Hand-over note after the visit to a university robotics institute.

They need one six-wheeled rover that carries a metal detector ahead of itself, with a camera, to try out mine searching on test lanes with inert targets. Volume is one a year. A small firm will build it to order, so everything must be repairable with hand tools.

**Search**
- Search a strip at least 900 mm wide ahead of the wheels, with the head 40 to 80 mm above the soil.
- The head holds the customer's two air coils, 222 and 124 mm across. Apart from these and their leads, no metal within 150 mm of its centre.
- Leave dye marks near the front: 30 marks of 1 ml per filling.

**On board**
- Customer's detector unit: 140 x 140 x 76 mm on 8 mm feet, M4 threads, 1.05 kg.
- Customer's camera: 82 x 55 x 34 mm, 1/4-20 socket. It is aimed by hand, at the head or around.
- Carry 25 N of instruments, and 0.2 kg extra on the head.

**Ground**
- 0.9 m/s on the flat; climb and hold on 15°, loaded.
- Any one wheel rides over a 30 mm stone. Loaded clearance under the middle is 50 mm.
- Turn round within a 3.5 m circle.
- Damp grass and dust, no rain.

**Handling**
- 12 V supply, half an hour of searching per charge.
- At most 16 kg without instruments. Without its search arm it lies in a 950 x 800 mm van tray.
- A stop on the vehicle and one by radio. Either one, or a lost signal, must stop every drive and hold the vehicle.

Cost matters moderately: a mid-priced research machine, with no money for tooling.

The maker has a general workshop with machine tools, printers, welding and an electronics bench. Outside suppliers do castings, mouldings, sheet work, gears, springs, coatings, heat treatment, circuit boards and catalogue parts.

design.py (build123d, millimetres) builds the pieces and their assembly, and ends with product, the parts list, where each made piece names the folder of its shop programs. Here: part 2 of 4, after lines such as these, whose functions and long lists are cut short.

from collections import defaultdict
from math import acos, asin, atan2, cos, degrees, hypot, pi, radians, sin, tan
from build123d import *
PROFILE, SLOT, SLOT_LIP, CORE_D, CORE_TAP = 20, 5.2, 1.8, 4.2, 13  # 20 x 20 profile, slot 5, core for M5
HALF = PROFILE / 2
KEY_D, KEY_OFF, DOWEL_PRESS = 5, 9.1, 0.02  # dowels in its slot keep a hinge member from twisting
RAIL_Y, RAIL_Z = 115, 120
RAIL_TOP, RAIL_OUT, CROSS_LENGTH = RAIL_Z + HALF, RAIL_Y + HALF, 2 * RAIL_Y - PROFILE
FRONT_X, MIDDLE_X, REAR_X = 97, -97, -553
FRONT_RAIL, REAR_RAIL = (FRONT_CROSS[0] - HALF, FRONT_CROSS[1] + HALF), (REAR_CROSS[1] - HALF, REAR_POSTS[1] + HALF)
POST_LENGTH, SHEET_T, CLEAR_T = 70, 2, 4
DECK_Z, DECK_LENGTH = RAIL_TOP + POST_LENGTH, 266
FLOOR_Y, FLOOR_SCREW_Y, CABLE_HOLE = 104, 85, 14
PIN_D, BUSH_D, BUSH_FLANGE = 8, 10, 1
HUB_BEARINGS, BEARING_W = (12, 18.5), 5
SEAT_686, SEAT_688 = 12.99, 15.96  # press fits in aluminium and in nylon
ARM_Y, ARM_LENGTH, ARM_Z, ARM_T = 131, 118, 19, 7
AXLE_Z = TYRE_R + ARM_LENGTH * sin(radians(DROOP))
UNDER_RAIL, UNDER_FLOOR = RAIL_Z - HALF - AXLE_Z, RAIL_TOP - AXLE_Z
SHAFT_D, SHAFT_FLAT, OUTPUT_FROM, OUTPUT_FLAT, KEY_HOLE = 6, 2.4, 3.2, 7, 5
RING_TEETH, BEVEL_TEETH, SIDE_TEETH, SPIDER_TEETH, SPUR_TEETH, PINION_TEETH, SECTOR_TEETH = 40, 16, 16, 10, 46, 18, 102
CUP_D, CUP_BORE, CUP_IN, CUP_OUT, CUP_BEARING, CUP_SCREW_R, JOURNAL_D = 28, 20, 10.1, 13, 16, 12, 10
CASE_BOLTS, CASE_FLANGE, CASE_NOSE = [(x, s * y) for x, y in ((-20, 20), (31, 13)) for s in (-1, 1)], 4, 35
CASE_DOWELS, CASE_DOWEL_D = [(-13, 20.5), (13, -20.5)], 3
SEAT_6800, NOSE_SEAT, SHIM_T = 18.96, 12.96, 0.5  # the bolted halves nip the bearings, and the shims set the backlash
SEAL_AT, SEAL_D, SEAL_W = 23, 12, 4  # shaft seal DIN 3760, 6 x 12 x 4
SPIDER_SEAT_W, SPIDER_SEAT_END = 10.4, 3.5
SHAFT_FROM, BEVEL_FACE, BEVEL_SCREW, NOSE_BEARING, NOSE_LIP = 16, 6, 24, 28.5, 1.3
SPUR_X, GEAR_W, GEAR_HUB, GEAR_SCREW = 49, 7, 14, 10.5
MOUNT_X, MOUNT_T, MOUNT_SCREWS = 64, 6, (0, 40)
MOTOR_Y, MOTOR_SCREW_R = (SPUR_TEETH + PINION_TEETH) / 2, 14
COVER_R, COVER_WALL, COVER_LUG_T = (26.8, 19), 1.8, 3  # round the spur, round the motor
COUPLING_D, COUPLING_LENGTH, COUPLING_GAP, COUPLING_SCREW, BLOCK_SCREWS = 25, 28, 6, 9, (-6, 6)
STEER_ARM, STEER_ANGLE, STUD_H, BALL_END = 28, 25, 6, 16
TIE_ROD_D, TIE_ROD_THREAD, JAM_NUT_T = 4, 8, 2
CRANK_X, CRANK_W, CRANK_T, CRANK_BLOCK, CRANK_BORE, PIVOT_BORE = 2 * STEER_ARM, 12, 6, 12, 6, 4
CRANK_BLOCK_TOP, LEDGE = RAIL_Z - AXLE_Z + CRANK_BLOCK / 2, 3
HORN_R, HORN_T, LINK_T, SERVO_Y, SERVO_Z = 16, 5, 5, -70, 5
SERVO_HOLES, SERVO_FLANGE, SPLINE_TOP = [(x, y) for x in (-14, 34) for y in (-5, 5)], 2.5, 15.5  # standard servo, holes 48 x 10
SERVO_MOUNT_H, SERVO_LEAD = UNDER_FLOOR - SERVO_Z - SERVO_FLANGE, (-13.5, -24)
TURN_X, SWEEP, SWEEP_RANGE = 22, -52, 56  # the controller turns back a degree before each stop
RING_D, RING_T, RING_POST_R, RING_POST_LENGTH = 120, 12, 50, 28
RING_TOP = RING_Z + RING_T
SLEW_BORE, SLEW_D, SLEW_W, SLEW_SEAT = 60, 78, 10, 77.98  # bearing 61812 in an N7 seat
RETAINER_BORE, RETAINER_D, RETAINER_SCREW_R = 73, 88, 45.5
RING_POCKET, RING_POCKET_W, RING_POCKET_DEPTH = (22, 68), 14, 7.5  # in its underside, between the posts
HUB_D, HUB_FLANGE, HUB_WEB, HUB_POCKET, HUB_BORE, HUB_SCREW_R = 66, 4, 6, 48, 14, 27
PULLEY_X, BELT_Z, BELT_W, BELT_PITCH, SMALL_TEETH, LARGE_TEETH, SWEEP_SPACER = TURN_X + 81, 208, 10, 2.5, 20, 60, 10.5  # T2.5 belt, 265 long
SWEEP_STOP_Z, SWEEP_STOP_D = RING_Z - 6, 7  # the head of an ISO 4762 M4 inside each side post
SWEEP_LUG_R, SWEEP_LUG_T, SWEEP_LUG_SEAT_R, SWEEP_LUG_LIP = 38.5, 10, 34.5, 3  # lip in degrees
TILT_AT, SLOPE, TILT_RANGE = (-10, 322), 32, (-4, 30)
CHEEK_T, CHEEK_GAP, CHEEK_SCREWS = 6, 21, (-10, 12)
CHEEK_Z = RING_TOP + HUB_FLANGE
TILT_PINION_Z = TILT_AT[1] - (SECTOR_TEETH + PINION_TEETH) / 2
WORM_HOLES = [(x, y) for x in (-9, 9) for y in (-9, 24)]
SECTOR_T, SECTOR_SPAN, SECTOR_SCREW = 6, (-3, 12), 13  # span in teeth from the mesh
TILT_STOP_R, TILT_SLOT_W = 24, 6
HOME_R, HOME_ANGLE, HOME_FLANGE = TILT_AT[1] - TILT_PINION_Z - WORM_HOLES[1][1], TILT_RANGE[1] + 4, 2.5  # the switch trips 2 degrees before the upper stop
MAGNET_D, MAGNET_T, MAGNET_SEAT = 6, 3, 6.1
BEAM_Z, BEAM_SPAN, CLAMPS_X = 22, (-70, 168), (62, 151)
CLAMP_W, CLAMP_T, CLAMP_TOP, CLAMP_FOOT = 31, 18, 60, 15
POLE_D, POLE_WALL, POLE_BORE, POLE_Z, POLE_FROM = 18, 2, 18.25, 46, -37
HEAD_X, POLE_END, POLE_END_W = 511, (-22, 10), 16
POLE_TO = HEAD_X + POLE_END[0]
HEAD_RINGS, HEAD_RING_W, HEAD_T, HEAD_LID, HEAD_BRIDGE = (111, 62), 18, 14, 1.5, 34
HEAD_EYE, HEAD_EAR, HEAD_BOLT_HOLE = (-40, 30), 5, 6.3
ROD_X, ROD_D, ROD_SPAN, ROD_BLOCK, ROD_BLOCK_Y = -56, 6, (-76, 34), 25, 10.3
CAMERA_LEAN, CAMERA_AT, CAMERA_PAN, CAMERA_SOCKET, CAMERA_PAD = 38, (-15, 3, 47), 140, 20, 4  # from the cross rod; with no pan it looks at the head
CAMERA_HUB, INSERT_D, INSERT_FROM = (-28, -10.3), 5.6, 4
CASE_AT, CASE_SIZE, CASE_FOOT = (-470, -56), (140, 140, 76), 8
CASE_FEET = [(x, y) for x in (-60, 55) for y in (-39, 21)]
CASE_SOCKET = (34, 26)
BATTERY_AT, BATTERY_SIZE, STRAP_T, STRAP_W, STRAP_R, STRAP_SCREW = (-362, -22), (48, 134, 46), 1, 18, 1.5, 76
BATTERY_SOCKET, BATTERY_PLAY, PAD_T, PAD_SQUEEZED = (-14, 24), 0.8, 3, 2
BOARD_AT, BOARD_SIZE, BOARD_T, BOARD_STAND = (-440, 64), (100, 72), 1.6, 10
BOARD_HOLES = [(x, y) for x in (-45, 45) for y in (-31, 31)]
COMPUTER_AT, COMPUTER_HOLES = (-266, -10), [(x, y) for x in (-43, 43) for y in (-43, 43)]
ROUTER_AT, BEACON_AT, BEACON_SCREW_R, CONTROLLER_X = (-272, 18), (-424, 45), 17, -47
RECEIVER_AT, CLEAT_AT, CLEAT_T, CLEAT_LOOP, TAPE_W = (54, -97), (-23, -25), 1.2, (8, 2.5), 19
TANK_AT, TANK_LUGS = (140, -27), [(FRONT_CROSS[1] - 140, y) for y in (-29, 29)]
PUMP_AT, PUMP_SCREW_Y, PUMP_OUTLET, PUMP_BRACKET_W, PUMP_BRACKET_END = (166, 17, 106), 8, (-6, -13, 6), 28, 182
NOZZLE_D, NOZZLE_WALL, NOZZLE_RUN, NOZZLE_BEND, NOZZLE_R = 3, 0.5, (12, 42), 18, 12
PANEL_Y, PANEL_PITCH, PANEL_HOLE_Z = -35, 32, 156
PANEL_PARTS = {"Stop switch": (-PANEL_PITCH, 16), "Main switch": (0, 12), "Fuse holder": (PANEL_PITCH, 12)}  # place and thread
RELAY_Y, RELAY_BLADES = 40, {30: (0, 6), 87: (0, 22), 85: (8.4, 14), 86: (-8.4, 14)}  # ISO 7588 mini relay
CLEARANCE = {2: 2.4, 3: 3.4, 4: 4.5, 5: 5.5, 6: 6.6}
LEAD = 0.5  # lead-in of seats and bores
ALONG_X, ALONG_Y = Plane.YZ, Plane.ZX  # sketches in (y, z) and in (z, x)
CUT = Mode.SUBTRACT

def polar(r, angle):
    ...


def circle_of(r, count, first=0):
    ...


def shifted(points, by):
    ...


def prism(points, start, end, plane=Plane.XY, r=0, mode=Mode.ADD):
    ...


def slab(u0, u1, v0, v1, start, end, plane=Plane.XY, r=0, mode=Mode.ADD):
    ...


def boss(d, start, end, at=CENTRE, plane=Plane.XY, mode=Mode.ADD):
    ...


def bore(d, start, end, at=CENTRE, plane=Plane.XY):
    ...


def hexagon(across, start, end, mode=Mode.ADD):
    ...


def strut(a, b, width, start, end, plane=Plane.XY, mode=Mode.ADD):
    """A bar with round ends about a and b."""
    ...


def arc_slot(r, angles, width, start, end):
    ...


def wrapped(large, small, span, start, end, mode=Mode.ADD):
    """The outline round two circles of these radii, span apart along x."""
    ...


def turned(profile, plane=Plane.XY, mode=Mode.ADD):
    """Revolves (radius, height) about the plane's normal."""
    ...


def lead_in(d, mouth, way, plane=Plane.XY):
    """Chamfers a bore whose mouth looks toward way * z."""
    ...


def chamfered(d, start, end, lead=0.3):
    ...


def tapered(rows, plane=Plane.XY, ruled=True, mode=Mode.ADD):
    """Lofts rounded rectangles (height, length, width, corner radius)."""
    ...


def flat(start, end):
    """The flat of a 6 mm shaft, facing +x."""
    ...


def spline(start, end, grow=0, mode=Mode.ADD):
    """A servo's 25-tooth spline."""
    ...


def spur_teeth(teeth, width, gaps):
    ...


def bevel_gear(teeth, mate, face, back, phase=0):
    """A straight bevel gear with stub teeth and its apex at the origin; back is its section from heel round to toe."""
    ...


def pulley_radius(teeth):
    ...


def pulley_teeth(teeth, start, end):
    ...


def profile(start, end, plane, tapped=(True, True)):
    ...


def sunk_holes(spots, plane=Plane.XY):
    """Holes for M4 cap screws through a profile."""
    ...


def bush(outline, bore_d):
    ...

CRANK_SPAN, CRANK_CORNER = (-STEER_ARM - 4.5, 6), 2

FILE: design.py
def make_crank_block():
    side = CRANK_BLOCK / 2
    with BuildPart() as p:
        slab(-side, side, -side, side, 0.1, CRANK_BLOCK_TOP)
        slab(-side, side, -side - LEDGE, 0, 0.1, UNDER_RAIL)  # a ledge under the rail keeps it upright
        bore(5, 0, 11)
        bore(CLEARANCE[4], -side, side, [(RAIL_Z - AXLE_Z, 0)], ALONG_Y)
    return p.part


def make_toe_bracket():
    """Block and crank in one, for the axle that doesn't steer."""
    side = CRANK_BLOCK / 2
    with BuildPart() as p:
        prism([(-CRANK_T, CRANK_SPAN[0]), (0, CRANK_SPAN[0]), (0, -side), (CRANK_BLOCK_TOP, -side), (CRANK_BLOCK_TOP, side), (-CRANK_T, side)], -side, side, ALONG_Y)
        fillet(p.edges().filter_by(Axis.Y).sort_by_distance((-side, 0, 0))[0], 3.2)
        slab(-side, side, -side - LEDGE, side + LEDGE, UNDER_RAIL - 4, UNDER_RAIL)  # a ledge under either rail keeps it upright
        bore(3, -CRANK_T, 0, [(-STEER_ARM, 0)])
        bore(CLEARANCE[4], -side, side, [(RAIL_Z - AXLE_Z, 0)], ALONG_Y)
    return p.part


def make_drag_link():
    with BuildPart() as p:
        strut((0, -ARM_Y), (0, ARM_Y), 8, 0, LINK_T)
        boss(11, 0, LINK_T, [(0, -ARM_Y), (0, ARM_Y)])
        bore(PIVOT_BORE, 0, LINK_T, [(0, -ARM_Y), (0, ARM_Y)])
        bore(3, 0, LINK_T, [(0, SERVO_Y)])
    return p.part


def make_servo_case():
    """A standard servo, 40 x 20 x 38; the origin is on its output, in the upper face of its flange."""
    with BuildPart() as p:
        slab(-10, 30, -10, 10, -28, 10, r=1.5)
        slab(-17, 37, -9.5, 9.5, -SERVO_FLANGE, 0, r=1.5)
        boss(12, 10, 11.5)
        slab(SERVO_LEAD[0], -10, -3, 3, SERVO_LEAD[1] - 2, SERVO_LEAD[1] + 2)  # strain relief of the lead
        bore(CLEARANCE[3], -SERVO_FLANGE, 0, SERVO_HOLES)
        bore(6.1, 4, 11.5)
    return p.part


def make_servo_output():
    with BuildPart() as p:
        boss(6, 4.05, 11.8)
        spline(11.8, SPLINE_TOP, -0.02)
        bore(3, SPLINE_TOP - 7, SPLINE_TOP)
    return p.part


HORN_FACE = SERVO_Z + CRANK_T + LINK_T + 0.2


def make_servo_horn():
    with BuildPart() as p:
        boss(9, 12, HORN_FACE + 1)
        strut((0, 0), (0, -HORN_R), 9.5, HORN_FACE, HORN_FACE + HORN_T)
        spline(12, SPLINE_TOP, mode=CUT)
        bore(3.2, SPLINE_TOP, HORN_FACE + HORN_T)
        bore(4.05, HORN_FACE, HORN_FACE + HORN_T, [(0, -HORN_R)])
    return p.part


def servo_frame(height):
    slab(-18, 38, -12.5, 12.5, 0, height, r=3)
    slab(-10.4, 30.4, -10.4, 10.4, 0, height, mode=CUT)
    bore(CLEARANCE[3], 0, height, SERVO_HOLES)


def make_servo_mount():
    with BuildPart() as p:
        servo_frame(SERVO_MOUNT_H)
        slab(4, SERVO_MOUNT_H - 4, -7, 27, -13, 13, ALONG_Y, 3, CUT)
        slab(-19, -10, -4, 4, 2.5, SERVO_MOUNT_H, mode=CUT)  # way in for the lead and its strain relief
    return p.part


def make_servo_spacer():
    with BuildPart() as p:
        servo_frame(SWEEP_SPACER)
    return p.part


# ---------------------------------------------------------------- Axle gears


CUP_END, JOURNAL_BORE = CUP_BEARING + BEARING_W, SHAFT_D + 0.1
JOURNAL = [(6.3, CUP_OUT), (6.3, CUP_BEARING), (JOURNAL_D / 2, CUP_BEARING), (JOURNAL_D / 2, CUP_END - 0.4), (JOURNAL_D / 2 - 0.4, CUP_END)]
CUP_OUTLINE = [(CUP_D / 2, -CUP_IN), (CUP_D / 2, CUP_OUT - 0.5), (CUP_D / 2 - 0.5, CUP_OUT), *JOURNAL]
CUP_SCREWS = circle_of(CUP_SCREW_R, 4, 45)


def make_ring_gear():
    with BuildPart() as p:
        bevel_gear(RING_TEETH, BEVEL_TEETH, BEVEL_FACE, [(18, CUP_OUT), *JOURNAL, (JOURNAL_BORE / 2, CUP_END), (JOURNAL_BORE / 2, CUP_IN),
                                                         (CUP_D / 2 + 0.03, CUP_IN), (CUP_D / 2 + 0.03, 7.6)])
        bore(CLEARANCE[2], CUP_IN, CUP_OUT, CUP_SCREWS)
    return p.part


def make_bevel_pinion():
    hub = NOSE_BEARING - NOSE_LIP - 0.5
    with BuildPart() as p:
        bevel_gear(BEVEL_TEETH, RING_TEETH, BEVEL_FACE, [(6.5, 21), (6.5, hub), (4, hub), (4, NOSE_BEARING),
                                                         (SHAFT_D / 2, NOSE_BEARING), (SHAFT_D / 2, SHAFT_FROM)], phase=0.5)
        bore(4, 0, 7, [(0, BEVEL_SCREW)], ALONG_X)
    return p.part


def make_side_gear():
    with BuildPart() as d_bore:
        boss(SHAFT_D + 0.04, 0, CUP_IN)
        slab(SHAFT_FLAT + 0.03, SHAFT_D, -SHAFT_D, SHAFT_D, 0, CUP_IN, mode=CUT)
    with BuildPart() as p:
        bevel_gear(SIDE_TEETH, SPIDER_TEETH, 3, [(6, 7), (6, CUP_IN - 0.05), (0, CUP_IN - 0.05), (0, 4.3)])
        add(d_bore.part, mode=CUT)
        lead_in(SHAFT_D, CUP_IN - 0.05, 1)
    return p.part


def make_spider_gear():
    with BuildPart() as p:
        bevel_gear(SPIDER_TEETH, SIDE_TEETH, 3, [(2.9, 9.5), (1.53, 9.5), (1.53, 6)])
    return p.part


def make_differential_cup():
    with BuildPart() as p:
        turned([(CUP_BORE / 2, CUP_IN), (CUP_BORE / 2, -CUP_IN), *CUP_OUTLINE, (JOURNAL_BORE / 2, CUP_END), (JOURNAL_BORE / 2, CUP_IN)])
        slab(-CUP_IN, CUP_IN, -SPIDER_SEAT_W / 2, SPIDER_SEAT_W / 2, -CUP_IN, SPIDER_SEAT_END, r=2.1, mode=CUT)  # flat seats for the spiders' thrust washers
        bore(3 - DOWEL_PRESS, -CUP_D, CUP_D, plane=ALONG_X)
        bore(2, -CUP_IN, 6.5 - CUP_IN, CUP_SCREWS)
    return p.part


def case_dowel_hole(way):
    return CASE_DOWEL_D - way * 2 * DOWEL_PRESS


def axle_case(way):
    """The half of an axle case above (1) or below (-1) its shafts. It is packed with grease, and its joint gets liquid sealant."""
    shoulder, seal_end, nose, lip = CUP_END + SHIM_T, SEAL_AT + SEAL_W, NOSE_BEARING + BEARING_W, NOSE_BEARING - NOSE_LIP
    side = [(17, 18), (13, 18), (13, 23.5), (8.5, 23.5), (8.5, seal_end + 1.5), (0, seal_end + 1.5)]
    seat = [(14.7, CUP_BEARING - 0.3), (SEAT_6800 / 2, CUP_BEARING - 0.3), (SEAT_6800 / 2, shoulder), (7.5, shoulder), (7.5, SEAL_AT - 1), (4, SEAL_AT - 1),
            (4, SEAL_AT), (SEAL_D / 2, SEAL_AT), (SEAL_D / 2, seal_end), (4, seal_end), (4, seal_end + 2), (0, seal_end + 2)]

    def other_side(half):
        return [(r, -y) for r, y in reversed(half)]

    with BuildPart() as p:
        turned(other_side(side) + [(17.5, -1), (24.5, 0), (24.5, 16.5), (17, 16.5)] + side, ALONG_Y)
        turned([(0, 0), (12.5, 0), (12.5, 23), (10.5, 25), (10.5, CASE_NOSE), (0, CASE_NOSE)], ALONG_X)
        split(bisect_by=Plane.XY, keep=Keep.TOP if way > 0 else Keep.BOTTOM)
        prism([(-25, -25), (17.5, -25), (17.5, -17.2), (CASE_NOSE, -17.2), (CASE_NOSE, 25), (-25, 25)], *sorted((0, way * CASE_FLANGE)), r=3)
        if way > 0:
            boss(7.6, 0, UNDER_FLOOR, CASE_BOLTS)
            for a, b in ((0, 1), (2, 3), (0, 2), (1, 3)):
                strut(CASE_BOLTS[a], CASE_BOLTS[b], 2, UNDER_FLOOR - 8, UNDER_FLOOR)
        turned(other_side(seat) + [(14.7, 3), (21.5, 3), (21.5, 13.7), (14.7, 13.7)] + seat, ALONG_Y, CUT)  # bearings 6800 and seals
        turned([(0, 0), (9.8, 0), (9.8, 21.5), (8.2, 23), (8.2, lip), (5.2, lip), (5.2, NOSE_BEARING), (NOSE_SEAT / 2, NOSE_BEARING), (NOSE_SEAT / 2, nose),
                (5.2, nose), (5.2, CASE_NOSE), (0, CASE_NOSE)], ALONG_X, CUT)  # bearing 686 between two lips
        bore(CLEARANCE[3], -CASE_FLANGE, UNDER_FLOOR, CASE_BOLTS)
        bore(case_dowel_hole(way), -10, 10, CASE_DOWELS)
    return p.part


def make_upper_case():
    return axle_case(1)


def make_lower_case():
    return axle_case(-1)


WHEELBASE = FRONT_X - MIDDLE_X
CENTRE_SHAFT_TO, REAR_SHAFT_TO = (WHEELBASE - COUPLING_GAP) / 2, MOUNT_X + MOUNT_T
CENTRE_SHAFT_FLATS = [(x - 3.5, x + 3.5) for x in (BEVEL_SCREW, SPUR_X + GEAR_SCREW, WHEELBASE / 2 - COUPLING_SCREW)]
REAR_SHAFT_FLATS = CENTRE_SHAFT_FLATS[:2]
SHAFT_SPACER = SPUR_X - NOSE_BEARING - BEARING_W
SHAFT_SPACER_OUTLINE = [(4, 0), (4, SHAFT_SPACER)]
BLOCK_X = (WHEELBASE - COUPLING_LENGTH) / 2 - SHAFT_SPACER
BLOCK_FEET = [(BLOCK_X - MOUNT_T / 2, y) for y in BLOCK_SCREWS]


def drive_shaft(end, flats):
    with BuildPart() as p:
        turned(chamfered(SHAFT_D, SHAFT_FROM, end))
        for span in flats:
            flat(*span)
    return p.part


def make_centre_shaft():
    return drive_shaft(CENTRE_SHAFT_TO, CENTRE_SHAFT_FLATS)


def make_rear_shaft():
    return drive_shaft(REAR_SHAFT_TO, REAR_SHAFT_FLATS)


def make_shaft_spacer():
    """The bevel pinion holds its shaft one way; this, between a bearing and the spur or the coupling, holds it the other."""
    return bush(SHAFT_SPACER_OUTLINE, JOURNAL_BORE)


def make_coupling():
    """Its two hubs and their sliding disc are drawn as one"""
    end = COUPLING_LENGTH / 2
    with BuildPart() as p:
        turned(chamfered(COUPLING_D, -end, end, LEAD))
        for s in (1, -1):
            bore(SHAFT_D, *sorted((s * (COUPLING_GAP / 2 - 0.6), s * end)))
        bore(4, 0, COUPLING_D, [(0, -COUPLING_SCREW), (0, COUPLING_SCREW)], ALONG_X)
    return p.part


def gear_outline(teeth):
    return [(teeth / 2 + 1, 0), (teeth / 2 + 1, GEAR_W), (7.5, GEAR_W), (7.5, GEAR_HUB - 0.4), (7.1, GEAR_HUB)]


def spur_gear(teeth, phase):
    with BuildPart() as p:
        turned([(SHAFT_D / 2, 0), *gear_outline(teeth), (SHAFT_D / 2, GEAR_HUB)])
        spur_teeth(teeth, GEAR_W, [k + phase for k in range(teeth)])
        bore(4, 0, 8, [(0, GEAR_SCREW)], ALONG_X)
    return p.part


def make_spur():
    return spur_gear(SPUR_TEETH, 0.5)


def make_pinion():
    return spur_gear(PINION_TEETH, 0)


MOTOR_SCREWS = circle_of(MOTOR_SCREW_R, 4, 45)
GEAR_CENTRES = [(0, 0), (MOTOR_Y, 0)]
COVER_SCREWS = [shifted([polar(r + 3.5, angle)], centre)[0] for centre, r, angle in zip(GEAR_CENTRES, COVER_R, (150, -30))]


def cover_lugs(start, end):
    for centre, screw in zip(GEAR_CENTRES, COVER_SCREWS):
        strut(centre, screw, 7, start, end)


def hanger_seat(screws):
    """The seat of a bearing 686, and the threads by which the piece hangs under the chassis plate."""
    bore(SEAT_686, 0, BEARING_W)
    bore(11, 0, MOUNT_T)
    lead_in(SEAT_686, 0, -1)
    bore(3, UNDER_FLOOR - 10, UNDER_FLOOR, [(MOUNT_T / 2, x) for x in screws], ALONG_Y)


def make_motor_mount():
    """Its origin is on the centre shaft; x points to the motor and y up."""
    with BuildPart() as p:
        wrapped(*COVER_R, MOTOR_Y, 0, MOUNT_T)
        cover_lugs(0, MOUNT_T)
        for x in MOUNT_SCREWS:
            slab(x - 7, x + 7, 0, UNDER_FLOOR, 0, MOUNT_T)
        fillet([e for e in p.edges().filter_by(Axis.Z) if e.is_interior], 3.2)
        hanger_seat(MOUNT_SCREWS)
        bore(16, 0, MOUNT_T, [(MOTOR_Y, 0)])
        lead_in(16, MOUNT_T, 1, Plane((MOTOR_Y, 0, 0)))
        bore(CLEARANCE[3], 0, MOUNT_T, shifted(MOTOR_SCREWS, (MOTOR_Y, 0)))
        bore(3, 0, MOUNT_T, COVER_SCREWS)
    return p.part


def make_gear_cover():
    """With the motor mount it shuts the spur stage in with its grease."""
    floor = SPUR_X - MOUNT_X - 0.7
    with BuildPart() as p:
        wrapped(*COVER_R, MOTOR_Y, floor - COVER_WALL, 0)
        chamfer(p.faces().sort_by(Axis.Z)[0].edges(), 1)
        cover_lugs(-COVER_LUG_T, 0)
        wrapped(*[r - COVER_WALL for r in COVER_R], MOTOR_Y, floor, 0, CUT)
        bore(8.6, floor - COVER_WALL, floor)
        bore(CLEARANCE[3], -COVER_LUG_T, 0, COVER_SCREWS)
    return p.part


def make_bearing_block():
    """Carries the middle axle's pinion shaft beside the coupling."""
    with BuildPart() as p:
        prism([(-11, UNDER_FLOOR), (-9.5, -9.5), (9.5, -9.5), (11, UNDER_FLOOR)], 0, MOUNT_T, r=2)
        hanger_seat(BLOCK_SCREWS)
    return p.part


def drive_motor(length, brake_d):
    """Its brake lies between motor and encoder."""
    with BuildPart() as p:
        turned([(0, -length), (brake_d / 2, -length), (brake_d / 2, -81), (17.9, -81), (17.9, -28), (17, -28), (17, -27), (18, -27), (18, 0), (7.97, 0), (7.97, 2), (0, 2)])
        bore(SHAFT_D + 0.1, -10, 2)
        bore(3, -7, 0, MOTOR_SCREWS)
    return p.part


def make_front_motor():
    return drive_motor(104, 28)


def make_rear_motor():
    return drive_motor(114, 30)


def make_motor_shaft():
    with BuildPart() as p:
        turned(chamfered(SHAFT_D, -9.95, 20))
        flat(5, 20)
    return p.part


# ---------------------------------------------------------------- Turntable and pole


RING_OUTLINE = [(RING_D / 2, 0), (RING_D / 2, RING_T - 0.5), (RING_D / 2 - 0.5, RING_T)]
RING_INSIDE = [(SLEW_D / 2 + 0.5, RING_T), (SLEW_SEAT / 2, RING_T - 0.5), (SLEW_SEAT / 2, RING_T - SLEW_W), (SLEW_D / 2 - 2, RING_T - SLEW_W), (SLEW_D / 2 - 2, 0)]
HUB_FOOT = 0.2 - SLEW_W
HUB_OUTLINE = [(HUB_D / 2, HUB_FLANGE), (HUB_D / 2, 0), (SLEW_BORE / 2, 0), (SLEW_BORE / 2, HUB_FOOT + 0.5), (SLEW_BORE / 2 - 0.5, HUB_FOOT)]
HUB_INSIDE = [(HUB_POCKET / 2, HUB_FOOT), (HUB_POCKET / 2, HUB_FLANGE - HUB_WEB), (HUB_BORE / 2, HUB_FLANGE - HUB_WEB), (HUB_BORE / 2, HUB_FLANGE)]
HUB_SCREWS, RETAINER_SCREWS = circle_of(HUB_SCREW_R, 3), circle_of(RETAINER_SCREW_R, 4, 45)
CHEEK_FEET = [(x, s * (CHEEK_GAP + CHEEK_T) / 2) for s in (-1, 1) for x in CHEEK_SCREWS]


def make_ring():
    with BuildPart() as p:
        turned(RING_OUTLINE + RING_INSIDE)
        bore(CLEARANCE[5], 0, RING_T, circle_of(RING_POST_R, 4))
        for k in range(4):
            arc_slot(RING_POST_R, [90 * k + a for a in RING_POCKET], RING_POCKET_W, 0, RING_POCKET_DEPTH)
        bore(3, RING_POCKET_DEPTH, RING_T, RETAINER_SCREWS)
    return p.part


def make_bearing_retainer():
    """Holds the slewing bearing's outer ring down on its shoulder"""
    with BuildPart() as p:
        boss(RETAINER_D, 0, SHEET_T)
        boss(9, 0, SHEET_T, RETAINER_SCREWS)
        bore(RETAINER_BORE, 0, SHEET_T)
        bore(CLEARANCE[3], 0, SHEET_T, RETAINER_SCREWS)
    return p.part


def make_turntable_hub():
    with BuildPart() as p:
        turned(HUB_OUTLINE + HUB_INSIDE)
        bore(CLEARANCE[3], HUB_FLANGE - HUB_WEB, HUB_FLANGE, CHEEK_FEET)
        bore(3, HUB_FOOT, HUB_FOOT + 7.5, HUB_SCREWS)
    return p.part


def make_large_pulley():
    """Its flange clamps the bearing's inner ring against the hub, and its lug has a seat for each of the sweep's stop screws"""
    low, stop = BELT_Z - 1 - (RING_TOP - SLEW_W), SWEEP_STOP_Z - (RING_TOP - SLEW_W)
    seat = 90 + SWEEP_RANGE
    with BuildPart() as p:
        pulley_teeth(LARGE_TEETH, low, low + BELT_W + 2)
        turned([(0, low + BELT_W + 2), (22, low + BELT_W + 2), (22, -4), (HUB_D / 2, -4), (HUB_D / 2, 0), (HUB_POCKET / 2 - 0.2, 0),
                (HUB_POCKET / 2 - 0.2, 2), (HUB_POCKET / 2 - 0.8, 2.6), (0, 2.6)])
        with BuildSketch(Plane.XY.offset(stop)):
            with BuildLine():
                rim = CenterArc((0, 0), SWEEP_LUG_R, seat + SWEEP_LUG_LIP, 360 - 2 * (seat + SWEEP_LUG_LIP))
                Polyline(rim @ 1, (0, 0), rim @ 0)
            make_face()
        extrude(amount=SWEEP_LUG_T / 2, both=True)
        for s in (-1, 1):
            bore(SWEEP_STOP_D, SWEEP_LUG_SEAT_R, RING_POST_R, plane=Plane((0, 0, stop), z_dir=(*polar(1, s * seat), 0)))
        bore(36, low, 3)
        bore(CLEARANCE[3], -4, 0, HUB_SCREWS)
    return p.part


SWEEP_SERVO_Z = DECK_Z - SWEEP_SPACER
SMALL_PULLEY_TOP = BELT_Z + BELT_W + 1.5 - SWEEP_SERVO_Z


def make_small_pulley():
    low = BELT_Z - 0.5 - SWEEP_SERVO_Z
    with BuildPart() as p:
        boss(11, 12, low - 1)
        boss(19, low - 1, low)
        pulley_teeth(SMALL_TEETH, low, SMALL_PULLEY_TOP - 1)
        boss(19, SMALL_PULLEY_TOP - 1, SMALL_PULLEY_TOP)
        spline(12, SPLINE_TOP, mode=CUT)
        bore(3.2, SPLINE_TOP, SMALL_PULLEY_TOP)
    return p.part


def make_belt():
    """The belt's back, without its teeth"""
    with BuildPart() as p:
        for back, mode in ((0.9, Mode.ADD), (0, CUT)):
            wrapped(pulley_radius(LARGE_TEETH) + back, pulley_radius(SMALL_TEETH) + back, PULLEY_X - TURN_X, 0, BELT_W, mode)
    return p.part


def make_cheek():
    """Drawn with y up from the hub."""
    pivot, pinion = (TILT_AT[0], TILT_AT[1] - CHEEK_Z), (TILT_AT[0], TILT_PINION_Z - CHEEK_Z)
    with BuildPart() as p:
        with BuildSketch():
            with BuildLine():
                crown = CenterArc(pivot, 12, 20, 155)
                Polyline(crown @ 1, (-26, 30), (-26, 0), (18, 0), (18, 34), crown @ 0)
            make_face()
        extrude(amount=CHEEK_T)
        bore(PIN_D, 0, CHEEK_T, [pivot])
        bore(KEY_D - DOWEL_PRESS, 0, CHEEK_T, shifted([(0, -TILT_STOP_R)], pivot))  # stop pin
        bore(7, 0, CHEEK_T, [pinion])
        bore(CLEARANCE[3], 0, CHEEK_T, shifted(WORM_HOLES, pinion))
        bore(3, 0, 7.5, [(CHEEK_T / 2, x) for x in CHEEK_SCREWS], ALONG_Y)
    return p.part


def make_tilt_motor():
    """A worm gear motor; its origin is on the output, and the motor stands along y."""
    with BuildPart() as p:
        slab(-16, 16, -15, 29, -24, 0, r=3)
        boss(20, 29, 47, [(-14, 0)], ALONG_Y)
        bore(SHAFT_D + 0.1, -10, 0)
        bore(3, -7, 0, WORM_HOLES)
    return p.part


def make_encoder_cap():
    with BuildPart() as p:
        boss(21, 47, 56, [(-14, 0)], ALONG_Y)
        fillet(p.edges().sort_by(Axis.Y)[-1], 3.5)
    return p.part


def make_encoder_plug():
    with BuildPart() as p:
        slab(-16, -10, 33, 47, -19, -11, r=0.6)
    return p.part


def make_home_switch():
    """Its origin is on the far cheek, between the two upper holes"""
    with BuildPart() as p:
        slab(-13, 13, -4, 4, 0, HOME_FLANGE, r=2)
        slab(-5.5, 5.5, -5, 5, 0, 6, r=1)
        bore(3.2, 0, HOME_FLANGE, HOME_SCREWS)
    return p.part


SECTOR_MESH, SLOT_PLAY = SLOPE - 90, degrees((TILT_SLOT_W - KEY_D) / 2 / TILT_STOP_R)
TILT_SLOT = (SECTOR_MESH - TILT_RANGE[1] + SLOT_PLAY, SECTOR_MESH - TILT_RANGE[0] - SLOT_PLAY)  # its ends meet the stop pin
MAGNET_AT, HOME_SCREWS = polar(HOME_R, SECTOR_MESH - HOME_ANGLE), [(x, 0) for x, _ in WORM_HOLES[::2]]

def make_sector():
    """Drawn with x along the pole, y toward the beam and z along the tilt axis"""
    pitch, seat, tip = 360 / SECTOR_TEETH, BEAM_Z - HALF, SECTOR_TEETH / 2 + 1
    mesh = SECTOR_MESH / pitch
    first, last = mesh - SECTOR_SPAN[1], mesh - SECTOR_SPAN[0]
    with BuildPart() as p:
        with BuildSketch():
            with BuildLine():
                rim = CenterArc((0, 0), tip, (first - 1) * pitch, (last - first + 2) * pitch)
                Polyline(rim @ 1, (20, -8), (-20, -8), rim @ 0)
            make_face()
        extrude(amount=SECTOR_T)
        spur_teeth(SECTOR_TEETH, SECTOR_T, [mesh - k for k in range(SECTOR_SPAN[0] - 1, SECTOR_SPAN[1] + 2)])
        arc_slot(TILT_STOP_R, TILT_SLOT, TILT_SLOT_W, 0, SECTOR_T)
        bore(MAGNET_SEAT, 0, MAGNET_T, [MAGNET_AT])
        slab(-20, 20, -8, seat, SECTOR_T / 2 - HALF, SECTOR_T / 2 + HALF)
        bore(BUSH_D, -PROFILE, PROFILE)
        bore(4, seat - 8, seat, [(SECTOR_T / 2, s * SECTOR_SCREW) for s in (-1, 1)], ALONG_Y)
    return p.part


def make_beam():
    with BuildPart() as p:
        profile(*BEAM_SPAN, ALONG_X, (True, False))
        sunk_holes([(s * SECTOR_SCREW, 0) for s in (-1, 1)])
        bore(CLEARANCE[4], -HALF, HALF, [(0, x) for x in CLAMPS_X], ALONG_Y)
        bore(ROD_D + 0.05, -HALF, HALF, [(0, ROD_X)], ALONG_Y)
    return p.part


def pole_clamp():
    """Drawn with z along the pole; it straddles the beam."""
    side, face = CLAMP_W / 2, CLAMP_T / 2
    slab(-side, side, CLAMP_FOOT, CLAMP_TOP, -face, face)
    slab(-HALF - 0.1, HALF + 0.1, 0, BEAM_Z + HALF, -face, face, mode=CUT)
    bore(POLE_BORE, -face, face, [(0, POLE_Z)])
    for s in (1, -1):
        lead_in(POLE_BORE, s * face, s, Plane((0, POLE_Z, 0)))
    bore(4, -side, 0, [(BEAM_Z, 0)], ALONG_X)
    bore(CLEARANCE[4], 0, side, [(BEAM_Z, 0)], ALONG_X)


def make_upper_clamp():
    with BuildPart() as p:
        pole_clamp()
        bore(5, POLE_Z, CLAMP_TOP, plane=ALONG_Y)
    return p.part


def make_lower_clamp():
    with BuildPart() as p:
        pole_clamp()
        bore(5, 0, CLAMP_W, [(POLE_Z, 0)], ALONG_X)
    return p.part


def make_pole():
    with BuildPart() as p:
        boss(POLE_D, POLE_FROM, POLE_TO, plane=ALONG_X)
        bore(POLE_D - 2 * POLE_WALL, POLE_FROM, POLE_TO, plane=ALONG_X)
    return p.part


def make_pole_end():
    """A solid eye for the head's bolt, glued into the pole"""
    (shoulder, tip), r = POLE_END, POLE_D / 2 - POLE_WALL - 0.15
    with BuildPart() as p:
        slab(-POLE_D / 2, POLE_D / 2, shoulder + 2, tip, -POLE_END_W / 2, POLE_END_W / 2, ALONG_Y, 2)
        turned([(0, shoulder - 30), (r - 1, shoulder - 30), (r, shoulder - 29), (r, shoulder), (POLE_D / 2, shoulder), (POLE_D / 2, shoulder + 3), (0, shoulder + 3)], ALONG_X)
        bore(HEAD_BOLT_HOLE, -POLE_D, POLE_D, plane=ALONG_Y)
    return p.part


def make_friction_washer():
    """Squeezed to 1 between the pole's end and an ear of the head, or under the camera"""
    return make_tube(HEAD_BOLT_HOLE, 17, 1.2)


def make_pole_cap():
    r = POLE_D / 2
    with BuildPart() as p:
        turned([(0, -2), (r - 0.5, -2), (r + 0.7, -0.8), (r + 0.7, 28), (r - 0.04, 28), (r - 0.04, 0), (0, 0)], ALONG_X)
    return p.part


def head_rings(width, start, end, radii=HEAD_RINGS, mode=Mode.ADD):
    for r in radii:
        turned([(r - width / 2, start), (r + width / 2, start), (r + width / 2, end), (r - width / 2, end)], mode=mode)


def head_outline(start, end):
    head_rings(HEAD_RING_W, start, end)
    slab(-HEAD_RINGS[0], HEAD_RINGS[0], -HEAD_BRIDGE / 2, HEAD_BRIDGE / 2, start, end)


HEAD_ROOF, TAG_STRIP, TAGS_Y = HEAD_T - 2.5, (26, 42), (7, 2.5)


def make_search_head():
    """Two ring channels for the coils, joined by a bridge with a way for their leads"""
    x, z = HEAD_EYE
    with BuildPart() as p:
        head_outline(HEAD_LID, HEAD_T)
        chamfer(p.faces().sort_by(Axis.Z)[-1].edges(), 1.5)
        for y in (-POLE_D / 2 - HEAD_EAR, POLE_D / 2):
            prism([(HEAD_T, x - 20), (z, x - 8), (z, x + 8), (HEAD_T, x + 20)], y, y + HEAD_EAR, ALONG_Y)
            boss(18, y, y + HEAD_EAR, [(z, x)], ALONG_Y)
        slab(x - 15, x - 4.9, -POLE_D / 2, POLE_D / 2, HEAD_T, z - 10)  # stop for the pole's end
        bore(HEAD_BOLT_HOLE, -HEAD_BRIDGE, HEAD_BRIDGE, [(z, x)], ALONG_Y)
        head_rings(HEAD_RING_W - 5, HEAD_LID, HEAD_ROOF, mode=CUT)
        slab(-13, HEAD_RINGS[0], -14, 14, HEAD_LID, HEAD_ROOF, mode=CUT)
        bore(12.3, HEAD_ROOF, HEAD_T)  # M12 cable gland
    return p.part


def make_head_lid():
    with BuildPart() as p:
        head_outline(0, HEAD_LID)
    return p.part


def make_coil(r):
    with BuildPart() as p:
        head_rings(5, HEAD_ROOF - 4, HEAD_ROOF, [r])
    return p.part


def make_tag_strip():
    with BuildPart() as p:
        slab(*TAG_STRIP, -10, 10, HEAD_ROOF - 4, HEAD_ROOF)
    return p.part


def make_gland():
    with BuildPart() as p:
        turned([(0, -8), (6, -8), (6, 5.5), (8.4, 5.5), (8.4, 16), (6, 22), (0, 22)])
        hexagon(15, 0, 3.5)
        bore(6, -8, 22)
    return p.part


def make_cross_rod():
    with BuildPart() as p:
        turned(chamfered(ROD_D, *ROD_SPAN))
    return p.part


def make_rod_block():
    with BuildPart() as p:
        slab(-HALF, HALF, -HALF, HALF, 0, ROD_BLOCK)
        bore(ROD_D + 0.05, 0, ROD_BLOCK)
        bore(4, 0, ROD_BLOCK, [(0, ROD_BLOCK / 2)], ALONG_X)
    return p.part


def make_camera_bracket():
    """Its pad lies parallel to the cross rod, so that the camera, panned ahead, stands upright in the pole's plane"""
    lean, stem, socket, top = Plane(Rot(0, CAMERA_LEAN, 0)), (0, sum(CAMERA_HUB) / 2), CAMERA_AT[:2], CAMERA_AT[2]
    with BuildPart() as p:
        boss(18, *CAMERA_HUB, plane=ALONG_Y)
        boss(11, 0, top - 1, [stem], lean)
        strut(stem, socket, 18, top - CAMERA_PAD, top, lean)
        bore(6.6, top - CAMERA_PAD, top, [socket], lean)
        bore(ROD_D + 0.05, CAMERA_HUB[0] - 5, 0, plane=ALONG_Y)
        bore(4.2, -10, 0, [(sum(CAMERA_HUB) / 2, 0)], ALONG_X)
        bore(INSERT_D, -10, -INSERT_FROM, [(sum(CAMERA_HUB) / 2, 0)], ALONG_X)
    return p.part


CAMERA_SIZE = (82, 55, 34)
CAMERA_AXIS = ALONG_X.shift_origin((0, 0, CAMERA_SIZE[2] / 2))
NETWORK_SOCKET, NETWORK_BOOT = (-CAMERA_SIZE[0] / 2, -15, 15), 46


def make_camera():
    length, width, height = CAMERA_SIZE
    with BuildPart() as p:
        slab(-width / 2, width / 2, 0, height, 5 - length / 2, length / 2 - 10, ALONG_X, 8)
        for k in range(4):
            for s in (-1, 1):
                slab(-30 + 4 * k, -29 + 4 * k, s * 6, s * 19, height - 1.5, height, mode=CUT)
        bore(6.35, 0, 7, [(CAMERA_SOCKET, 0)])  # 1/4-20 UNC tripod socket
    return p.part


def make_camera_front():
    length, width, height = CAMERA_SIZE
    with BuildPart() as p:
        tapered([(length / 2 - 10, width, height, 8), (length / 2 - 3, width - 1, height - 1, 8), (length / 2, width - 5, height - 5, 7)], CAMERA_AXIS)
        turned([(0, length / 2), (10, length / 2), (9, length / 2 + 6), (6, length / 2 + 6), (4, length / 2 + 3), (0, length / 2 + 4)], CAMERA_AXIS)  # lens
    return p.part


def make_camera_back():
    length, width, height = CAMERA_SIZE
    back, y, z = NETWORK_SOCKET
    with BuildPart() as p:
        slab(-width / 2, width / 2, 0, height, back, back + 5, ALONG_X, 8)
        slab(2 - width / 2, width / 2 - 2, 2, height - 2, back, back + 1.5, ALONG_X, 6, CUT)
        slab(8, 20, 12, 27, back - 9, back + 2, ALONG_X, 1)  # terminal block
        boss(6, back - 6, back + 2, [(-1, 20)], ALONG_X)
        slab(y - 6, y + 6, z - 4, z + 6, back, back + 4.5, ALONG_X, mode=CUT)  # RJ45 socket
        slab(y - 2, y + 2, z, z + 6.7, back + 2.5, back + 4.5, ALONG_X, mode=CUT)
        bore(4, back, back + 4, [(14, 7)], ALONG_X)
        boss(3, back + 0.5, back + 2, [(s * 22, 26) for s in (-1, 1)], ALONG_X)  # screw heads
    return p.part


def make_network_plug():
    """An RJ45 plug with its latch and boot; the origin is on the lead, in the camera's back."""
    with BuildPart() as p:
        slab(-5.85, 5.85, -3.9, 3.9, -12, 4.4, ALONG_X)
        prism([(3.9, 4.4), (6.5, 2.6), (5.9, 2.6), (5.9, -9), (5.2, -9), (5.2, 2.4), (3.9, 3.3)], -1.6, 1.6, ALONG_Y)
        tapered([(-NETWORK_BOOT, 6.4, 6.4, 3), (-22, 10, 9, 3.5), (-11, 12.5, 9.5, 2)], ALONG_X)
    return p.part


# ---------------------------------------------------------------- Equipment


def make_detector_case():
    length, width, height = CASE_SIZE
    x, y, top = length / 2, width / 2, CASE_FOOT + height
    panel = 12 - y
    with BuildPart() as p:
        slab(CASE_FOOT, top, -x, x, -y, y, ALONG_Y, 5)
        slab(CASE_FOOT + 2.5, top - 2.5, 2.5 - x, x - 2.5, -y, panel, ALONG_Y, 3, CUT)
        for z, u, d in ((44, -44, 22), (60, -12, 14), (50, 12, 12)):
            boss(d, panel - 7, panel, [(z, u)], ALONG_Y)
            slab(z - d / 2 + 1, z + d / 2 - 1, u - 2, u + 2, panel - 12, panel - 7, ALONG_Y, 1)
        boss(18, panel - 4, panel, [CASE_SOCKET[::-1], (26, 58)], ALONG_Y)
        for z in (34, 54):
            slab(-44, -20, z, z + 18, x, x + 4, ALONG_X, 2)  # belt clip
        slab(10, 52, 54, 72, x, x + 2, ALONG_X, 2)  # latch of the battery lid
        slab(16, 50, 57, 69, x + 2, x + 6, ALONG_X, 2)
        slab(55, 63, 55, 71, x, x + 5, ALONG_X, 2)
        boss(14, 0, CASE_FOOT, CASE_FEET)
        bore(4, 0, 10, CASE_FEET)
    return p.part


def make_detector_plug():
    """An angled plug; its origin is on the socket's face."""
    with BuildPart() as p:
        boss(22, -24, 3.5, plane=ALONG_Y)
        bore(18, 0, 3.5, plane=ALONG_Y)
        turned([(0, 0), (8.5, 0), (8.5, 22), (6, 42), (4.2, 66), (0, 66)], Plane((0, -15, 0), z_dir=(0.2, -0.05, 1)))
    return p.part


def make_router():
    rows = [(-64, 37, 18, 21), (-58, 42.5, 22.5, 27.5), (-44, 42.7, 22.7, 28.5), (-43.5, 41.2, 21.2, 27),
            (0, 42, 22, 30), (46, 41, 21, 27), (52, 38, 18, 22)]  # x, half width, side, crown
    with BuildPart() as p:
        for x, side, edge, crown in rows:
            with BuildSketch(ALONG_X.offset(x)):
                with BuildLine():
                    Polyline((3 - side, edge), (-side, 0), (side, 0), (side - 3, edge))
                    ThreePointArc((side - 3, edge), (0, crown), (3 - side, edge))
                make_face()
        shell = loft(ruled=True)
        add(strut((-34, 0), (24, 0), 18, 20, 31, mode=Mode.PRIVATE) - Pos(0, 0, -0.8) * shell, mode=CUT)  # window of the lamps
        for y in range(-28, 29, 4):
            slab(y - 0.6, y + 0.6, 4, 15, 51, 53, ALONG_X, mode=CUT)
        for y in (-16, 2):
            slab(y, y + 12, 5, 15, -65, -60, ALONG_X, mode=CUT)  # RJ45 sockets
        slab(-52, -42, -43, -34, 5, 17)
    return p.part


def make_aerial():
    with BuildPart() as p:
        boss(8, -66, -43, [(11, -47)], ALONG_Y)
        turned([(0, 0), (4.5, 0), (4.5, 28), (3.6, 32), (3.2, 71), (2, 73), (0, 73)], Plane((-52, -72, 3), z_dir=(-0.06, 0.5, 0.87)))
    return p.part


BEACON_R, BEACON_STEPS = 30, (42, 74, 116, 132)


def make_beacon_stem():
    with BuildPart() as p:
        turned([(5, 0), (22, 0), (22, 7), (12, 9), (11, BEACON_STEPS[0]), (5, BEACON_STEPS[0])])
        bore(4, 0, 9, circle_of(BEACON_SCREW_R, 2))
    return p.part


def make_beacon_base():
    with BuildPart() as p:
        boss(2 * BEACON_R, *BEACON_STEPS[:2])
        fillet(p.edges().sort_by(Axis.Z)[0], 5)
    return p.part


def make_beacon_lens():
    low, high = BEACON_STEPS[1:3]
    with BuildPart() as p:
        turned([(0, low), (BEACON_R, low), (BEACON_R, low + 12), (BEACON_R - 0.8, low + 13), (BEACON_R - 0.8, high), (0, high)])
        bore(1.6, low + 14, high, circle_of(BEACON_R - 0.4, 30, 6))
    return p.part


def make_beacon_cap():
    with BuildPart() as p:
        boss(2 * BEACON_R, *BEACON_STEPS[2:])
        fillet(p.edges().sort_by(Axis.Z)[-1], 7)
    return p.part


def make_tank():
    with BuildPart() as p:
        tapered([(0, 35, 39, 3), (20, 37, 41, 3)])
        tapered([(20, 39, 44, 4), (23, 39, 44, 4), (35, 37, 41, 6), (39, 30, 33, 8)])
        boss(22, 39, 42, [(3, 0)])
        for x, y in TANK_LUGS:
            strut((x, y / 2), (x, y), 11, 0, 3)
        bore(CLEARANCE[4], 0, 3, TANK_LUGS)
        for x in (0, 6):
            prism([(-14, 38), (-14, 42), (-18.5, 42), (-22, 31), (-20, 31)], x - 0.7, x + 0.7, ALONG_X)  # ribs under the lid's hinge
        tapered([(1.5, 32, 36, 2), (34, 34, 38, 5), (37.5, 27, 30, 7)], mode=CUT)
        bore(17, 37, 42, [(3, 0)])
        boss(4.4, 3, 32.5, [(0, 14)])  # pickup tube
        boss(4, 14, 27, [(30, 0)], ALONG_Y)
        bore(2.8, 3, 31.7, [(0, 14)])
        bore(2.5, 14, 27, [(30, 0)], ALONG_Y)
    return p.part


def make_tank_lid():
    inner, outer = (-2, 4), (-15, 20)
    with BuildPart() as p:
        boss(24, 42, 45, [(3, 0)])
        fillet(p.edges().sort_by(Axis.Z)[-1], 1.5)
        boss(17.04, 40, 42, [(3, 0)])  # its plug is tight in the filler neck
        slab(-2, 8, -17, 17, 42, 44.5, r=2)
        for x in (-3.5, 7):
            boss(4.5, x, x + 2.5, [(-16.5, 43)], ALONG_X)  # knuckles of its hinge
        slab(1.5, 4.5, -9, 9, 45, 47, r=1)
        strut(inner, outer, 4, 42, 45.5)
        boss(7, 42, 49, [outer])
        strut(inner, outer, 2.2, 42.8, 44.7, mode=CUT)  # way of the return line
        bore(2, 40, 44, [inner])
        bore(2, 44, 49, [outer])
        bore(1, 40, 45, [(9, 0)])  # vent
    return p.part


def make_pump():
    x, y, z = PUMP_OUTLET
    with BuildPart() as p:
        turned([(0, 0), (14, 0), (14, 12), (16.5, 13), (16.5, 30), (14, 34), (7, 35), (7, 39), (2, 39), (2, 46), (0, 46)])
        slab(-7, 7, 12, 22, 14, 30, r=2)
        boss(3, 0, 12, [(0, 37)], ALONG_X)
        boss(7, y - 4, 0, [(z, x)], ALONG_Y)
        bore(NOZZLE_D + 0.06, y - 4, y + 2, [(z, x)], ALONG_Y)
        bore(3, 0, 7, [(3, -PUMP_SCREW_Y), (3, PUMP_SCREW_Y)])
    return p.part


def make_nozzle():
    with BuildPart() as p:
        with BuildLine(Plane.XZ) as path:
            lead = Line((0, 0), (NOZZLE_RUN[0], 0))
            bend = JernArc(lead @ 1, (1, 0), NOZZLE_R, -NOZZLE_BEND)
            Line(bend @ 1, bend @ 1 + (bend % 1) * NOZZLE_RUN[1])
        with BuildSketch(ALONG_X):
            Circle(NOZZLE_D / 2)
            Circle(NOZZLE_D / 2 - NOZZLE_WALL, mode=CUT)
        sweep(path=path.wire())
    return p.part


def folded(line, t, r, width, plane):
    """Sheet of thickness t, bent along a line through its middle, with inside radius r."""
    with BuildSketch(plane.offset(-width / 2)) as section:
        with BuildLine():
            FilletPolyline(*line, radius=r + t / 2)
        trace(line_width=t)
    extrude(section.sketch, width, dir=plane.z_dir)


PUMP_BRACKET_LINE = [(RAIL_TOP - 2, FRONT_RAIL[1] + SHEET_T / 2), (PUMP_AT[2] - SHEET_T / 2, FRONT_RAIL[1] + SHEET_T / 2), (PUMP_AT[2] - SHEET_T / 2, PUMP_BRACKET_END)]
PUMP_SCREWS = [(PUMP_AT[0] + 3, s * PUMP_SCREW_Y) for s in (-1, 1)]


def make_pump_bracket():
    with BuildPart() as p:
        folded(PUMP_BRACKET_LINE, SHEET_T, SHEET_T, PUMP_BRACKET_W, ALONG_Y)
        bore(CLEARANCE[4], FRONT_RAIL[1], FRONT_RAIL[1] + SHEET_T, [(y, RAIL_Z) for _, y in PUMP_SCREWS], ALONG_X)
        bore(CLEARANCE[3], PUMP_AT[2] - SHEET_T, PUMP_AT[2], PUMP_SCREWS)
    return p.part


STRAP_SIDE, STRAP_TOP = BATTERY_SIZE[1] / 2 + BATTERY_PLAY + STRAP_T / 2, BATTERY_SIZE[2] + PAD_SQUEEZED
STRAP_HALF = [(STRAP_SCREW + 5.5, STRAP_T / 2), (STRAP_SIDE, STRAP_T / 2), (STRAP_SIDE, STRAP_TOP + STRAP_T / 2)]
STRAP_LINE = [(-y, z) for y, z in STRAP_HALF] + STRAP_HALF[::-1]


def make_battery_strap():
    with BuildPart() as p:
        folded(STRAP_LINE, STRAP_T, STRAP_R, STRAP_W, ALONG_X)
        bore(CLEARANCE[3], 0, STRAP_T, [(0, -STRAP_SCREW), (0, STRAP_SCREW)])
    return p.part


def make_battery_pad():
    with BuildPart() as p:
        slab(-STRAP_W / 2, STRAP_W / 2, -55, 55, STRAP_TOP - PAD_T, STRAP_TOP)
    return p.part


def make_battery():
    """Ten sub-C cells, 23 x 43, stand in two rows in their sleeve; a cap 17 long holds fuse and socket"""
    socket = make_battery_plug()
    with BuildPart() as p:
        Box(*BATTERY_SIZE, align=(Align.CENTER, Align.CENTER, Align.MIN))
        fillet(p.edges(), 4)
        add(socket, mode=CUT)  # XT60 socket
    return p.part


def make_battery_plug():
    x, z = BATTERY_SOCKET
    with BuildPart() as p:
        slab(z - 7.8, z + 7.8, x - 4, x + 4, -BATTERY_SIZE[1] / 2 - 9, 7 - BATTERY_SIZE[1] / 2, ALONG_Y, 1)
    return p.part


def make_controller_board():
    with BuildPart() as p:
        slab(-BOARD_SIZE[0] / 2, BOARD_SIZE[0] / 2, -BOARD_SIZE[1] / 2, BOARD_SIZE[1] / 2, 0, BOARD_T)
        bore(3.2, 0, BOARD_T, BOARD_HOLES)
    return p.part


def make_computer():
    with BuildPart() as p:
        slab(-48, 48, -48, 48, 0, BOARD_T, r=2)
        for y0, y1, high in ((-36, -20, 14), (-15, 0, 16), (6, 36, 11)):
            slab(34, 48, y0, y1, BOARD_T, high)
        slab(-47, -38, -32, 32, BOARD_T, 11)
        slab(-25, 25, -25, 25, BOARD_T, 17)
        bore(3.2, 0, BOARD_T, COMPUTER_HOLES)
    return p.part


def make_computer_sink():
    with BuildPart() as p:
        slab(-37, 47, -37, 37, 17, 43)
        for y in range(-35, 35, 6):
            slab(-37, 47, y, y + 4, 20, 41.5, mode=CUT)
    return p.part


def make_speed_controller():
    with BuildPart() as p:
        slab(-27, 27, -16, 10, 0, 25)
        fillet(p.edges(), 3)
        slab(-13, 11, -16, 10, 15, 25, mode=CUT)
    return p.part


def make_terminal_strip():
    with BuildPart() as p:
        slab(-13, 11, -15, 9, 15, 26, r=1)
        bore(3.5, 23, 26, [(x, y) for x in (-9, -1, 7) for y in (-9, 3)])
        bore(3.5, 5, 9, [(19, x) for x in (-9, -1, 7)], ALONG_Y)
    return p.part


def make_receiver():
    with BuildPart() as p:
        slab(-16, 4, -20, 20, 0, 12, r=1)
    return p.part


def make_receiver_cap():
    with BuildPart() as p:
        slab(4, 16, -21, 21, 0, 13)
        fillet(p.edges().filter_by(Axis.X), 2)
    return p.part


def make_tail_panel():
    """Drawn with y up from the floor"""
    with BuildPart() as p:
        slab(-PANEL_PITCH - 15, PANEL_PITCH + 15, RAIL_Z - HALF, PANEL_HOLE_Z + 16, 0, SHEET_T, r=4)
        bore(CLEARANCE[4], 0, SHEET_T, [(s * PANEL_PITCH, RAIL_Z) for s in (-1, 1)])
        for x, d in PANEL_PARTS.values():
            bore(d + 0.3, 0, SHEET_T, [(x, PANEL_HOLE_Z)])
    return p.part


def make_stop_switch():
    with BuildPart() as p:
        turned([(0, -30), (7, -30), (7, -10), (8, -10), (8, 0), (10, 0), (10, 4), (6, 4), (6, 9), (14, 9), (14, 14), (9, 18), (0, 19)])
    return p.part


def make_main_switch():
    """It goes into the panel from behind, lever first."""
    with BuildPart() as p:
        slab(-8, 8, -14, 14, 3, 22, r=1)
        boss(12, -7, 3)
        hexagon(14, 0, 2)
        turned([(0, 0), (1.8, 0), (2.5, 16), (1.8, 17.5), (0, 18)], Plane((0, 0, -5), z_dir=(0, 0.19, -1)))
        for s in (-1, 1):
            slab(-3.15, 3.15, s * 9, s * 9.8, 22, 30)
    return p.part


def make_relay():
    """Its origin is the hole in its tab."""
    with BuildPart() as p:
        slab(7, 32, -14, 14, 0, 28, r=1.5)
        slab(-6, 9, -7, 7, 0, 2, r=2)
        bore(5.2, 0, 2)
        for y, z in RELAY_BLADES.values():
            slab(32, 43, y - 0.4, y + 0.4, z - 3.15, z + 3.15)
    return p.part


def make_cable_clip():
    """Its upper bar unlatches to take the leads, and is drawn shut"""
    with BuildPart() as p:
        slab(-15, 15, 0, 7.5, -6, 6, ALONG_X, 1)
        slab(-13.2, 13.2, 1.5, 6.2, -6, 6, ALONG_X, mode=CUT)
    return p.part


def make_cable_cleat():
    """A P-clip; its origin is its screw hole"""
    with BuildPart() as p:
        slab(-4, 4, -4, CLEAT_LOOP[0], 0, CLEAT_T)
        boss(2 * CLEAT_LOOP[1], -4, 4, [CLEAT_LOOP], ALONG_X)
        bore(2.5, -4, 4, [CLEAT_LOOP], ALONG_X)
        bore(CLEARANCE[3], 0, CLEAT_T)
    return p.part


def make_tape_band():
    with BuildPart() as p:
        for grow, mode in ((0.4, Mode.ADD), (0, CUT)):
            slab(-HALF - grow, HALF + grow, -HALF - grow, HALF + grow, -TAPE_W, 0, r=0.8 + grow, mode=mode)
    return p.part


def make_fuse_holder():
    with BuildPart() as p:
        turned([(0, -38), (5, -38), (5, -10), (6, -10), (6, 0), (7.5, 0), (7.5, 3), (5.5, 3), (5.5, 10), (0, 10)])
    return p.part


def make_grommet():
    r = CABLE_HOLE / 2
    with BuildPart() as p:
        turned([(5.2, -1.5), (r + 1, -1.5), (r + 1, 0), (r, 0), (r, SHEET_T), (r + 1, SHEET_T), (r + 1, SHEET_T + 1.5), (5.2, SHEET_T + 1.5)])
    return p.part


# ---------------------------------------------------------------- Standard parts


def make_cap_screw(d, length):
    head, key = {2: (3.8, 1.5), 3: (5.5, 2.5), 4: (7, 3), 5: (8.5, 4), 6: (10, 5), 6.35: (9.5, 4.8)}[d]
    with BuildPart() as p:
        turned([(0, -length), (0.38 * d, -length), (d / 2, 0.12 * d - length), (d / 2, 0), (head / 2, 0), (head / 2, 0.9 * d), (0.45 * head, d), (0, d)])
        hexagon(key, 0.45 * d, d, CUT)
    return p.part


def make_button_screw(d, length):
    with BuildPart() as p:
        turned([(0, -length), (0.38 * d, -length), (d / 2, 0.12 * d - length), (d / 2, 0), (0.95 * d, 0), (0.95 * d, 0.08 * d),
                (0.86 * d, 0.22 * d), (0.39 * d, 0.55 * d), (0, 0.55 * d)])
        hexagon((d + 1) / 2, 0.2 * d, d, CUT)
    return p.part


def make_set_screw(d, length):
    with BuildPart() as p:
        turned([(0, -length), (0.38 * d, -length), (d / 2, 0.12 * d - length), (d / 2, 0), (0, 0)])
        hexagon(d / 2, -0.39 * length, 0, CUT)
    return p.part


SHOULDER_THREADS = {4: (3, 0.5, 5), 6: (5, 0.8, 9)}  # diameter, pitch, length


def make_shoulder_screw(d, length):
    """The origin is where the shoulder seats."""
    (m, _, reach), top, head = SHOULDER_THREADS[d], length + 0.2, 0.75 * d
    with BuildPart() as p:
        turned([(0, -reach), (m / 2 - 0.3, -reach), (m / 2, 0.3 - reach), (m / 2, 0), (d / 2 - 0.02, 0), (d / 2 - 0.02, top), (head + 0.5, top),
                (head + 0.5, top + head - 0.3), (head + 0.2, top + head), (0, top + head)])
        hexagon(d / 2, top + head / 3, top + head, CUT)
    return p.part


def make_thumb_screw():
    length = ROD_X - ROD_D / 2 - BEAM_SPAN[0] + 1
    with BuildPart() as p:
        turned([(0, -length), (1.9, -length), (2.5, 0.6 - length), (2.5, 0), (8, 0), (8, 4), (0, 4)])
    return p.part


def make_lock_nut(d):
    across, nut, top = {3: (5.5, 2.4, 4), 5: (8, 4.7, 6.2)}[d]
    with BuildPart() as p:
        hexagon(across, 0, nut)
        turned([(0, nut), (0.47 * across, nut), (0.4 * across, top), (0, top)])
        bore(d, 0, top)
    return p.part


def make_jam_nut():
    with BuildPart() as p:
        hexagon(7, 0, JAM_NUT_T)
        bore(TIE_ROD_D, 0, JAM_NUT_T)
    return p.part


def make_clinch_nut():
    with BuildPart() as p:
        turned([(1.5, -0.9), (2.1, -0.9), (2.1, 0), (3.15, 0), (3.15, 1.5), (1.5, 1.5)])
    return p.part


def make_panel_nut(d):
    with BuildPart() as p:
        hexagon(d + 3, 0, 3)
        bore(d, 0, 3)
    return p.part


def make_wing_nut():
    with BuildPart() as p:
        turned([(0, 0), (6, 0), (5, 8), (0, 8)])
        for s in (-1, 1):
            prism([(2, s * 4), (7, s * 13), (15, s * 15), (15, s * 10), (7, s * 4)], -1.2, 1.2, ALONG_Y)
        bore(6, 0, 8)
    return p.part


def make_slot_nut():
    """For slot 5; the origin is in the profile's face, and the slot runs along x."""
    side = [(2.45, -0.4), (2.45, -SLOT_LIP), (5.2, -SLOT_LIP), (5.2, -3.3), (2.7, -5.8)]
    with BuildPart() as p:
        prism(side + [(-y, z) for y, z in reversed(side)], -5, 5, ALONG_X)
        bore(4, -6, 0)
    return p.part


def make_tube(inside, outside, length):
    """A washer, a standoff or one ring of a bearing."""
    with BuildPart() as p:
        boss(outside, 0, length)
        bore(inside, 0, length)
    return p.part


def make_dowel(d, length):
    with BuildPart() as p:
        turned(chamfered(d, 0, length, d / 10))
    return p.part


def make_magnet():
    with BuildPart() as p:
        turned(chamfered(MAGNET_D, 0, MAGNET_T, 0.2))
    return p.part


def make_e_clip(groove, outside, t):
    with BuildPart() as p:
        boss(outside, 0, t)
        bore(groove, 0, t)
        slab(0, outside, -0.42 * groove, 0.42 * groove, 0, t, mode=CUT)
    return p.part


# ---------------------------------------------------------------- Where each copy goes, on which body, and in which order

places, bodies = defaultdict(list), defaultdict(list, {"front frame": []})
order, joins, joints, loops, couples, stops, springs, followers, drives, wheels = ([] for _ in range(10))

PX, NX, PY, NY, UP, DOWN = (1, 0, 0), (-1, 0, 0), (0, 1, 0), (0, -1, 0), (0, 0, 1), (0, 0, -1)
HOME, TURNED = Location(), Rot(0, 0, 180)


def at(x, y, z, axis=UP, x_dir=None):
    """A place whose z lies along axis."""
    return Plane((x, y, z), x_dir or (PY if axis in (PX, NX) else PX), axis).location


def point(frame, x=0, y=0, z=0):
    return [round(v, 4) for v in (frame * Pos(x, y, z)).position]


def toward(frame, way=UP):
    return [round(v, 6) for v in (frame * Pos(way)).position - frame.position]


def copy(piece, body, place):
    places[piece].append(place)
    bodies[body].append(f"{piece}-{len(places[piece])}")
    return bodies[body][-1]
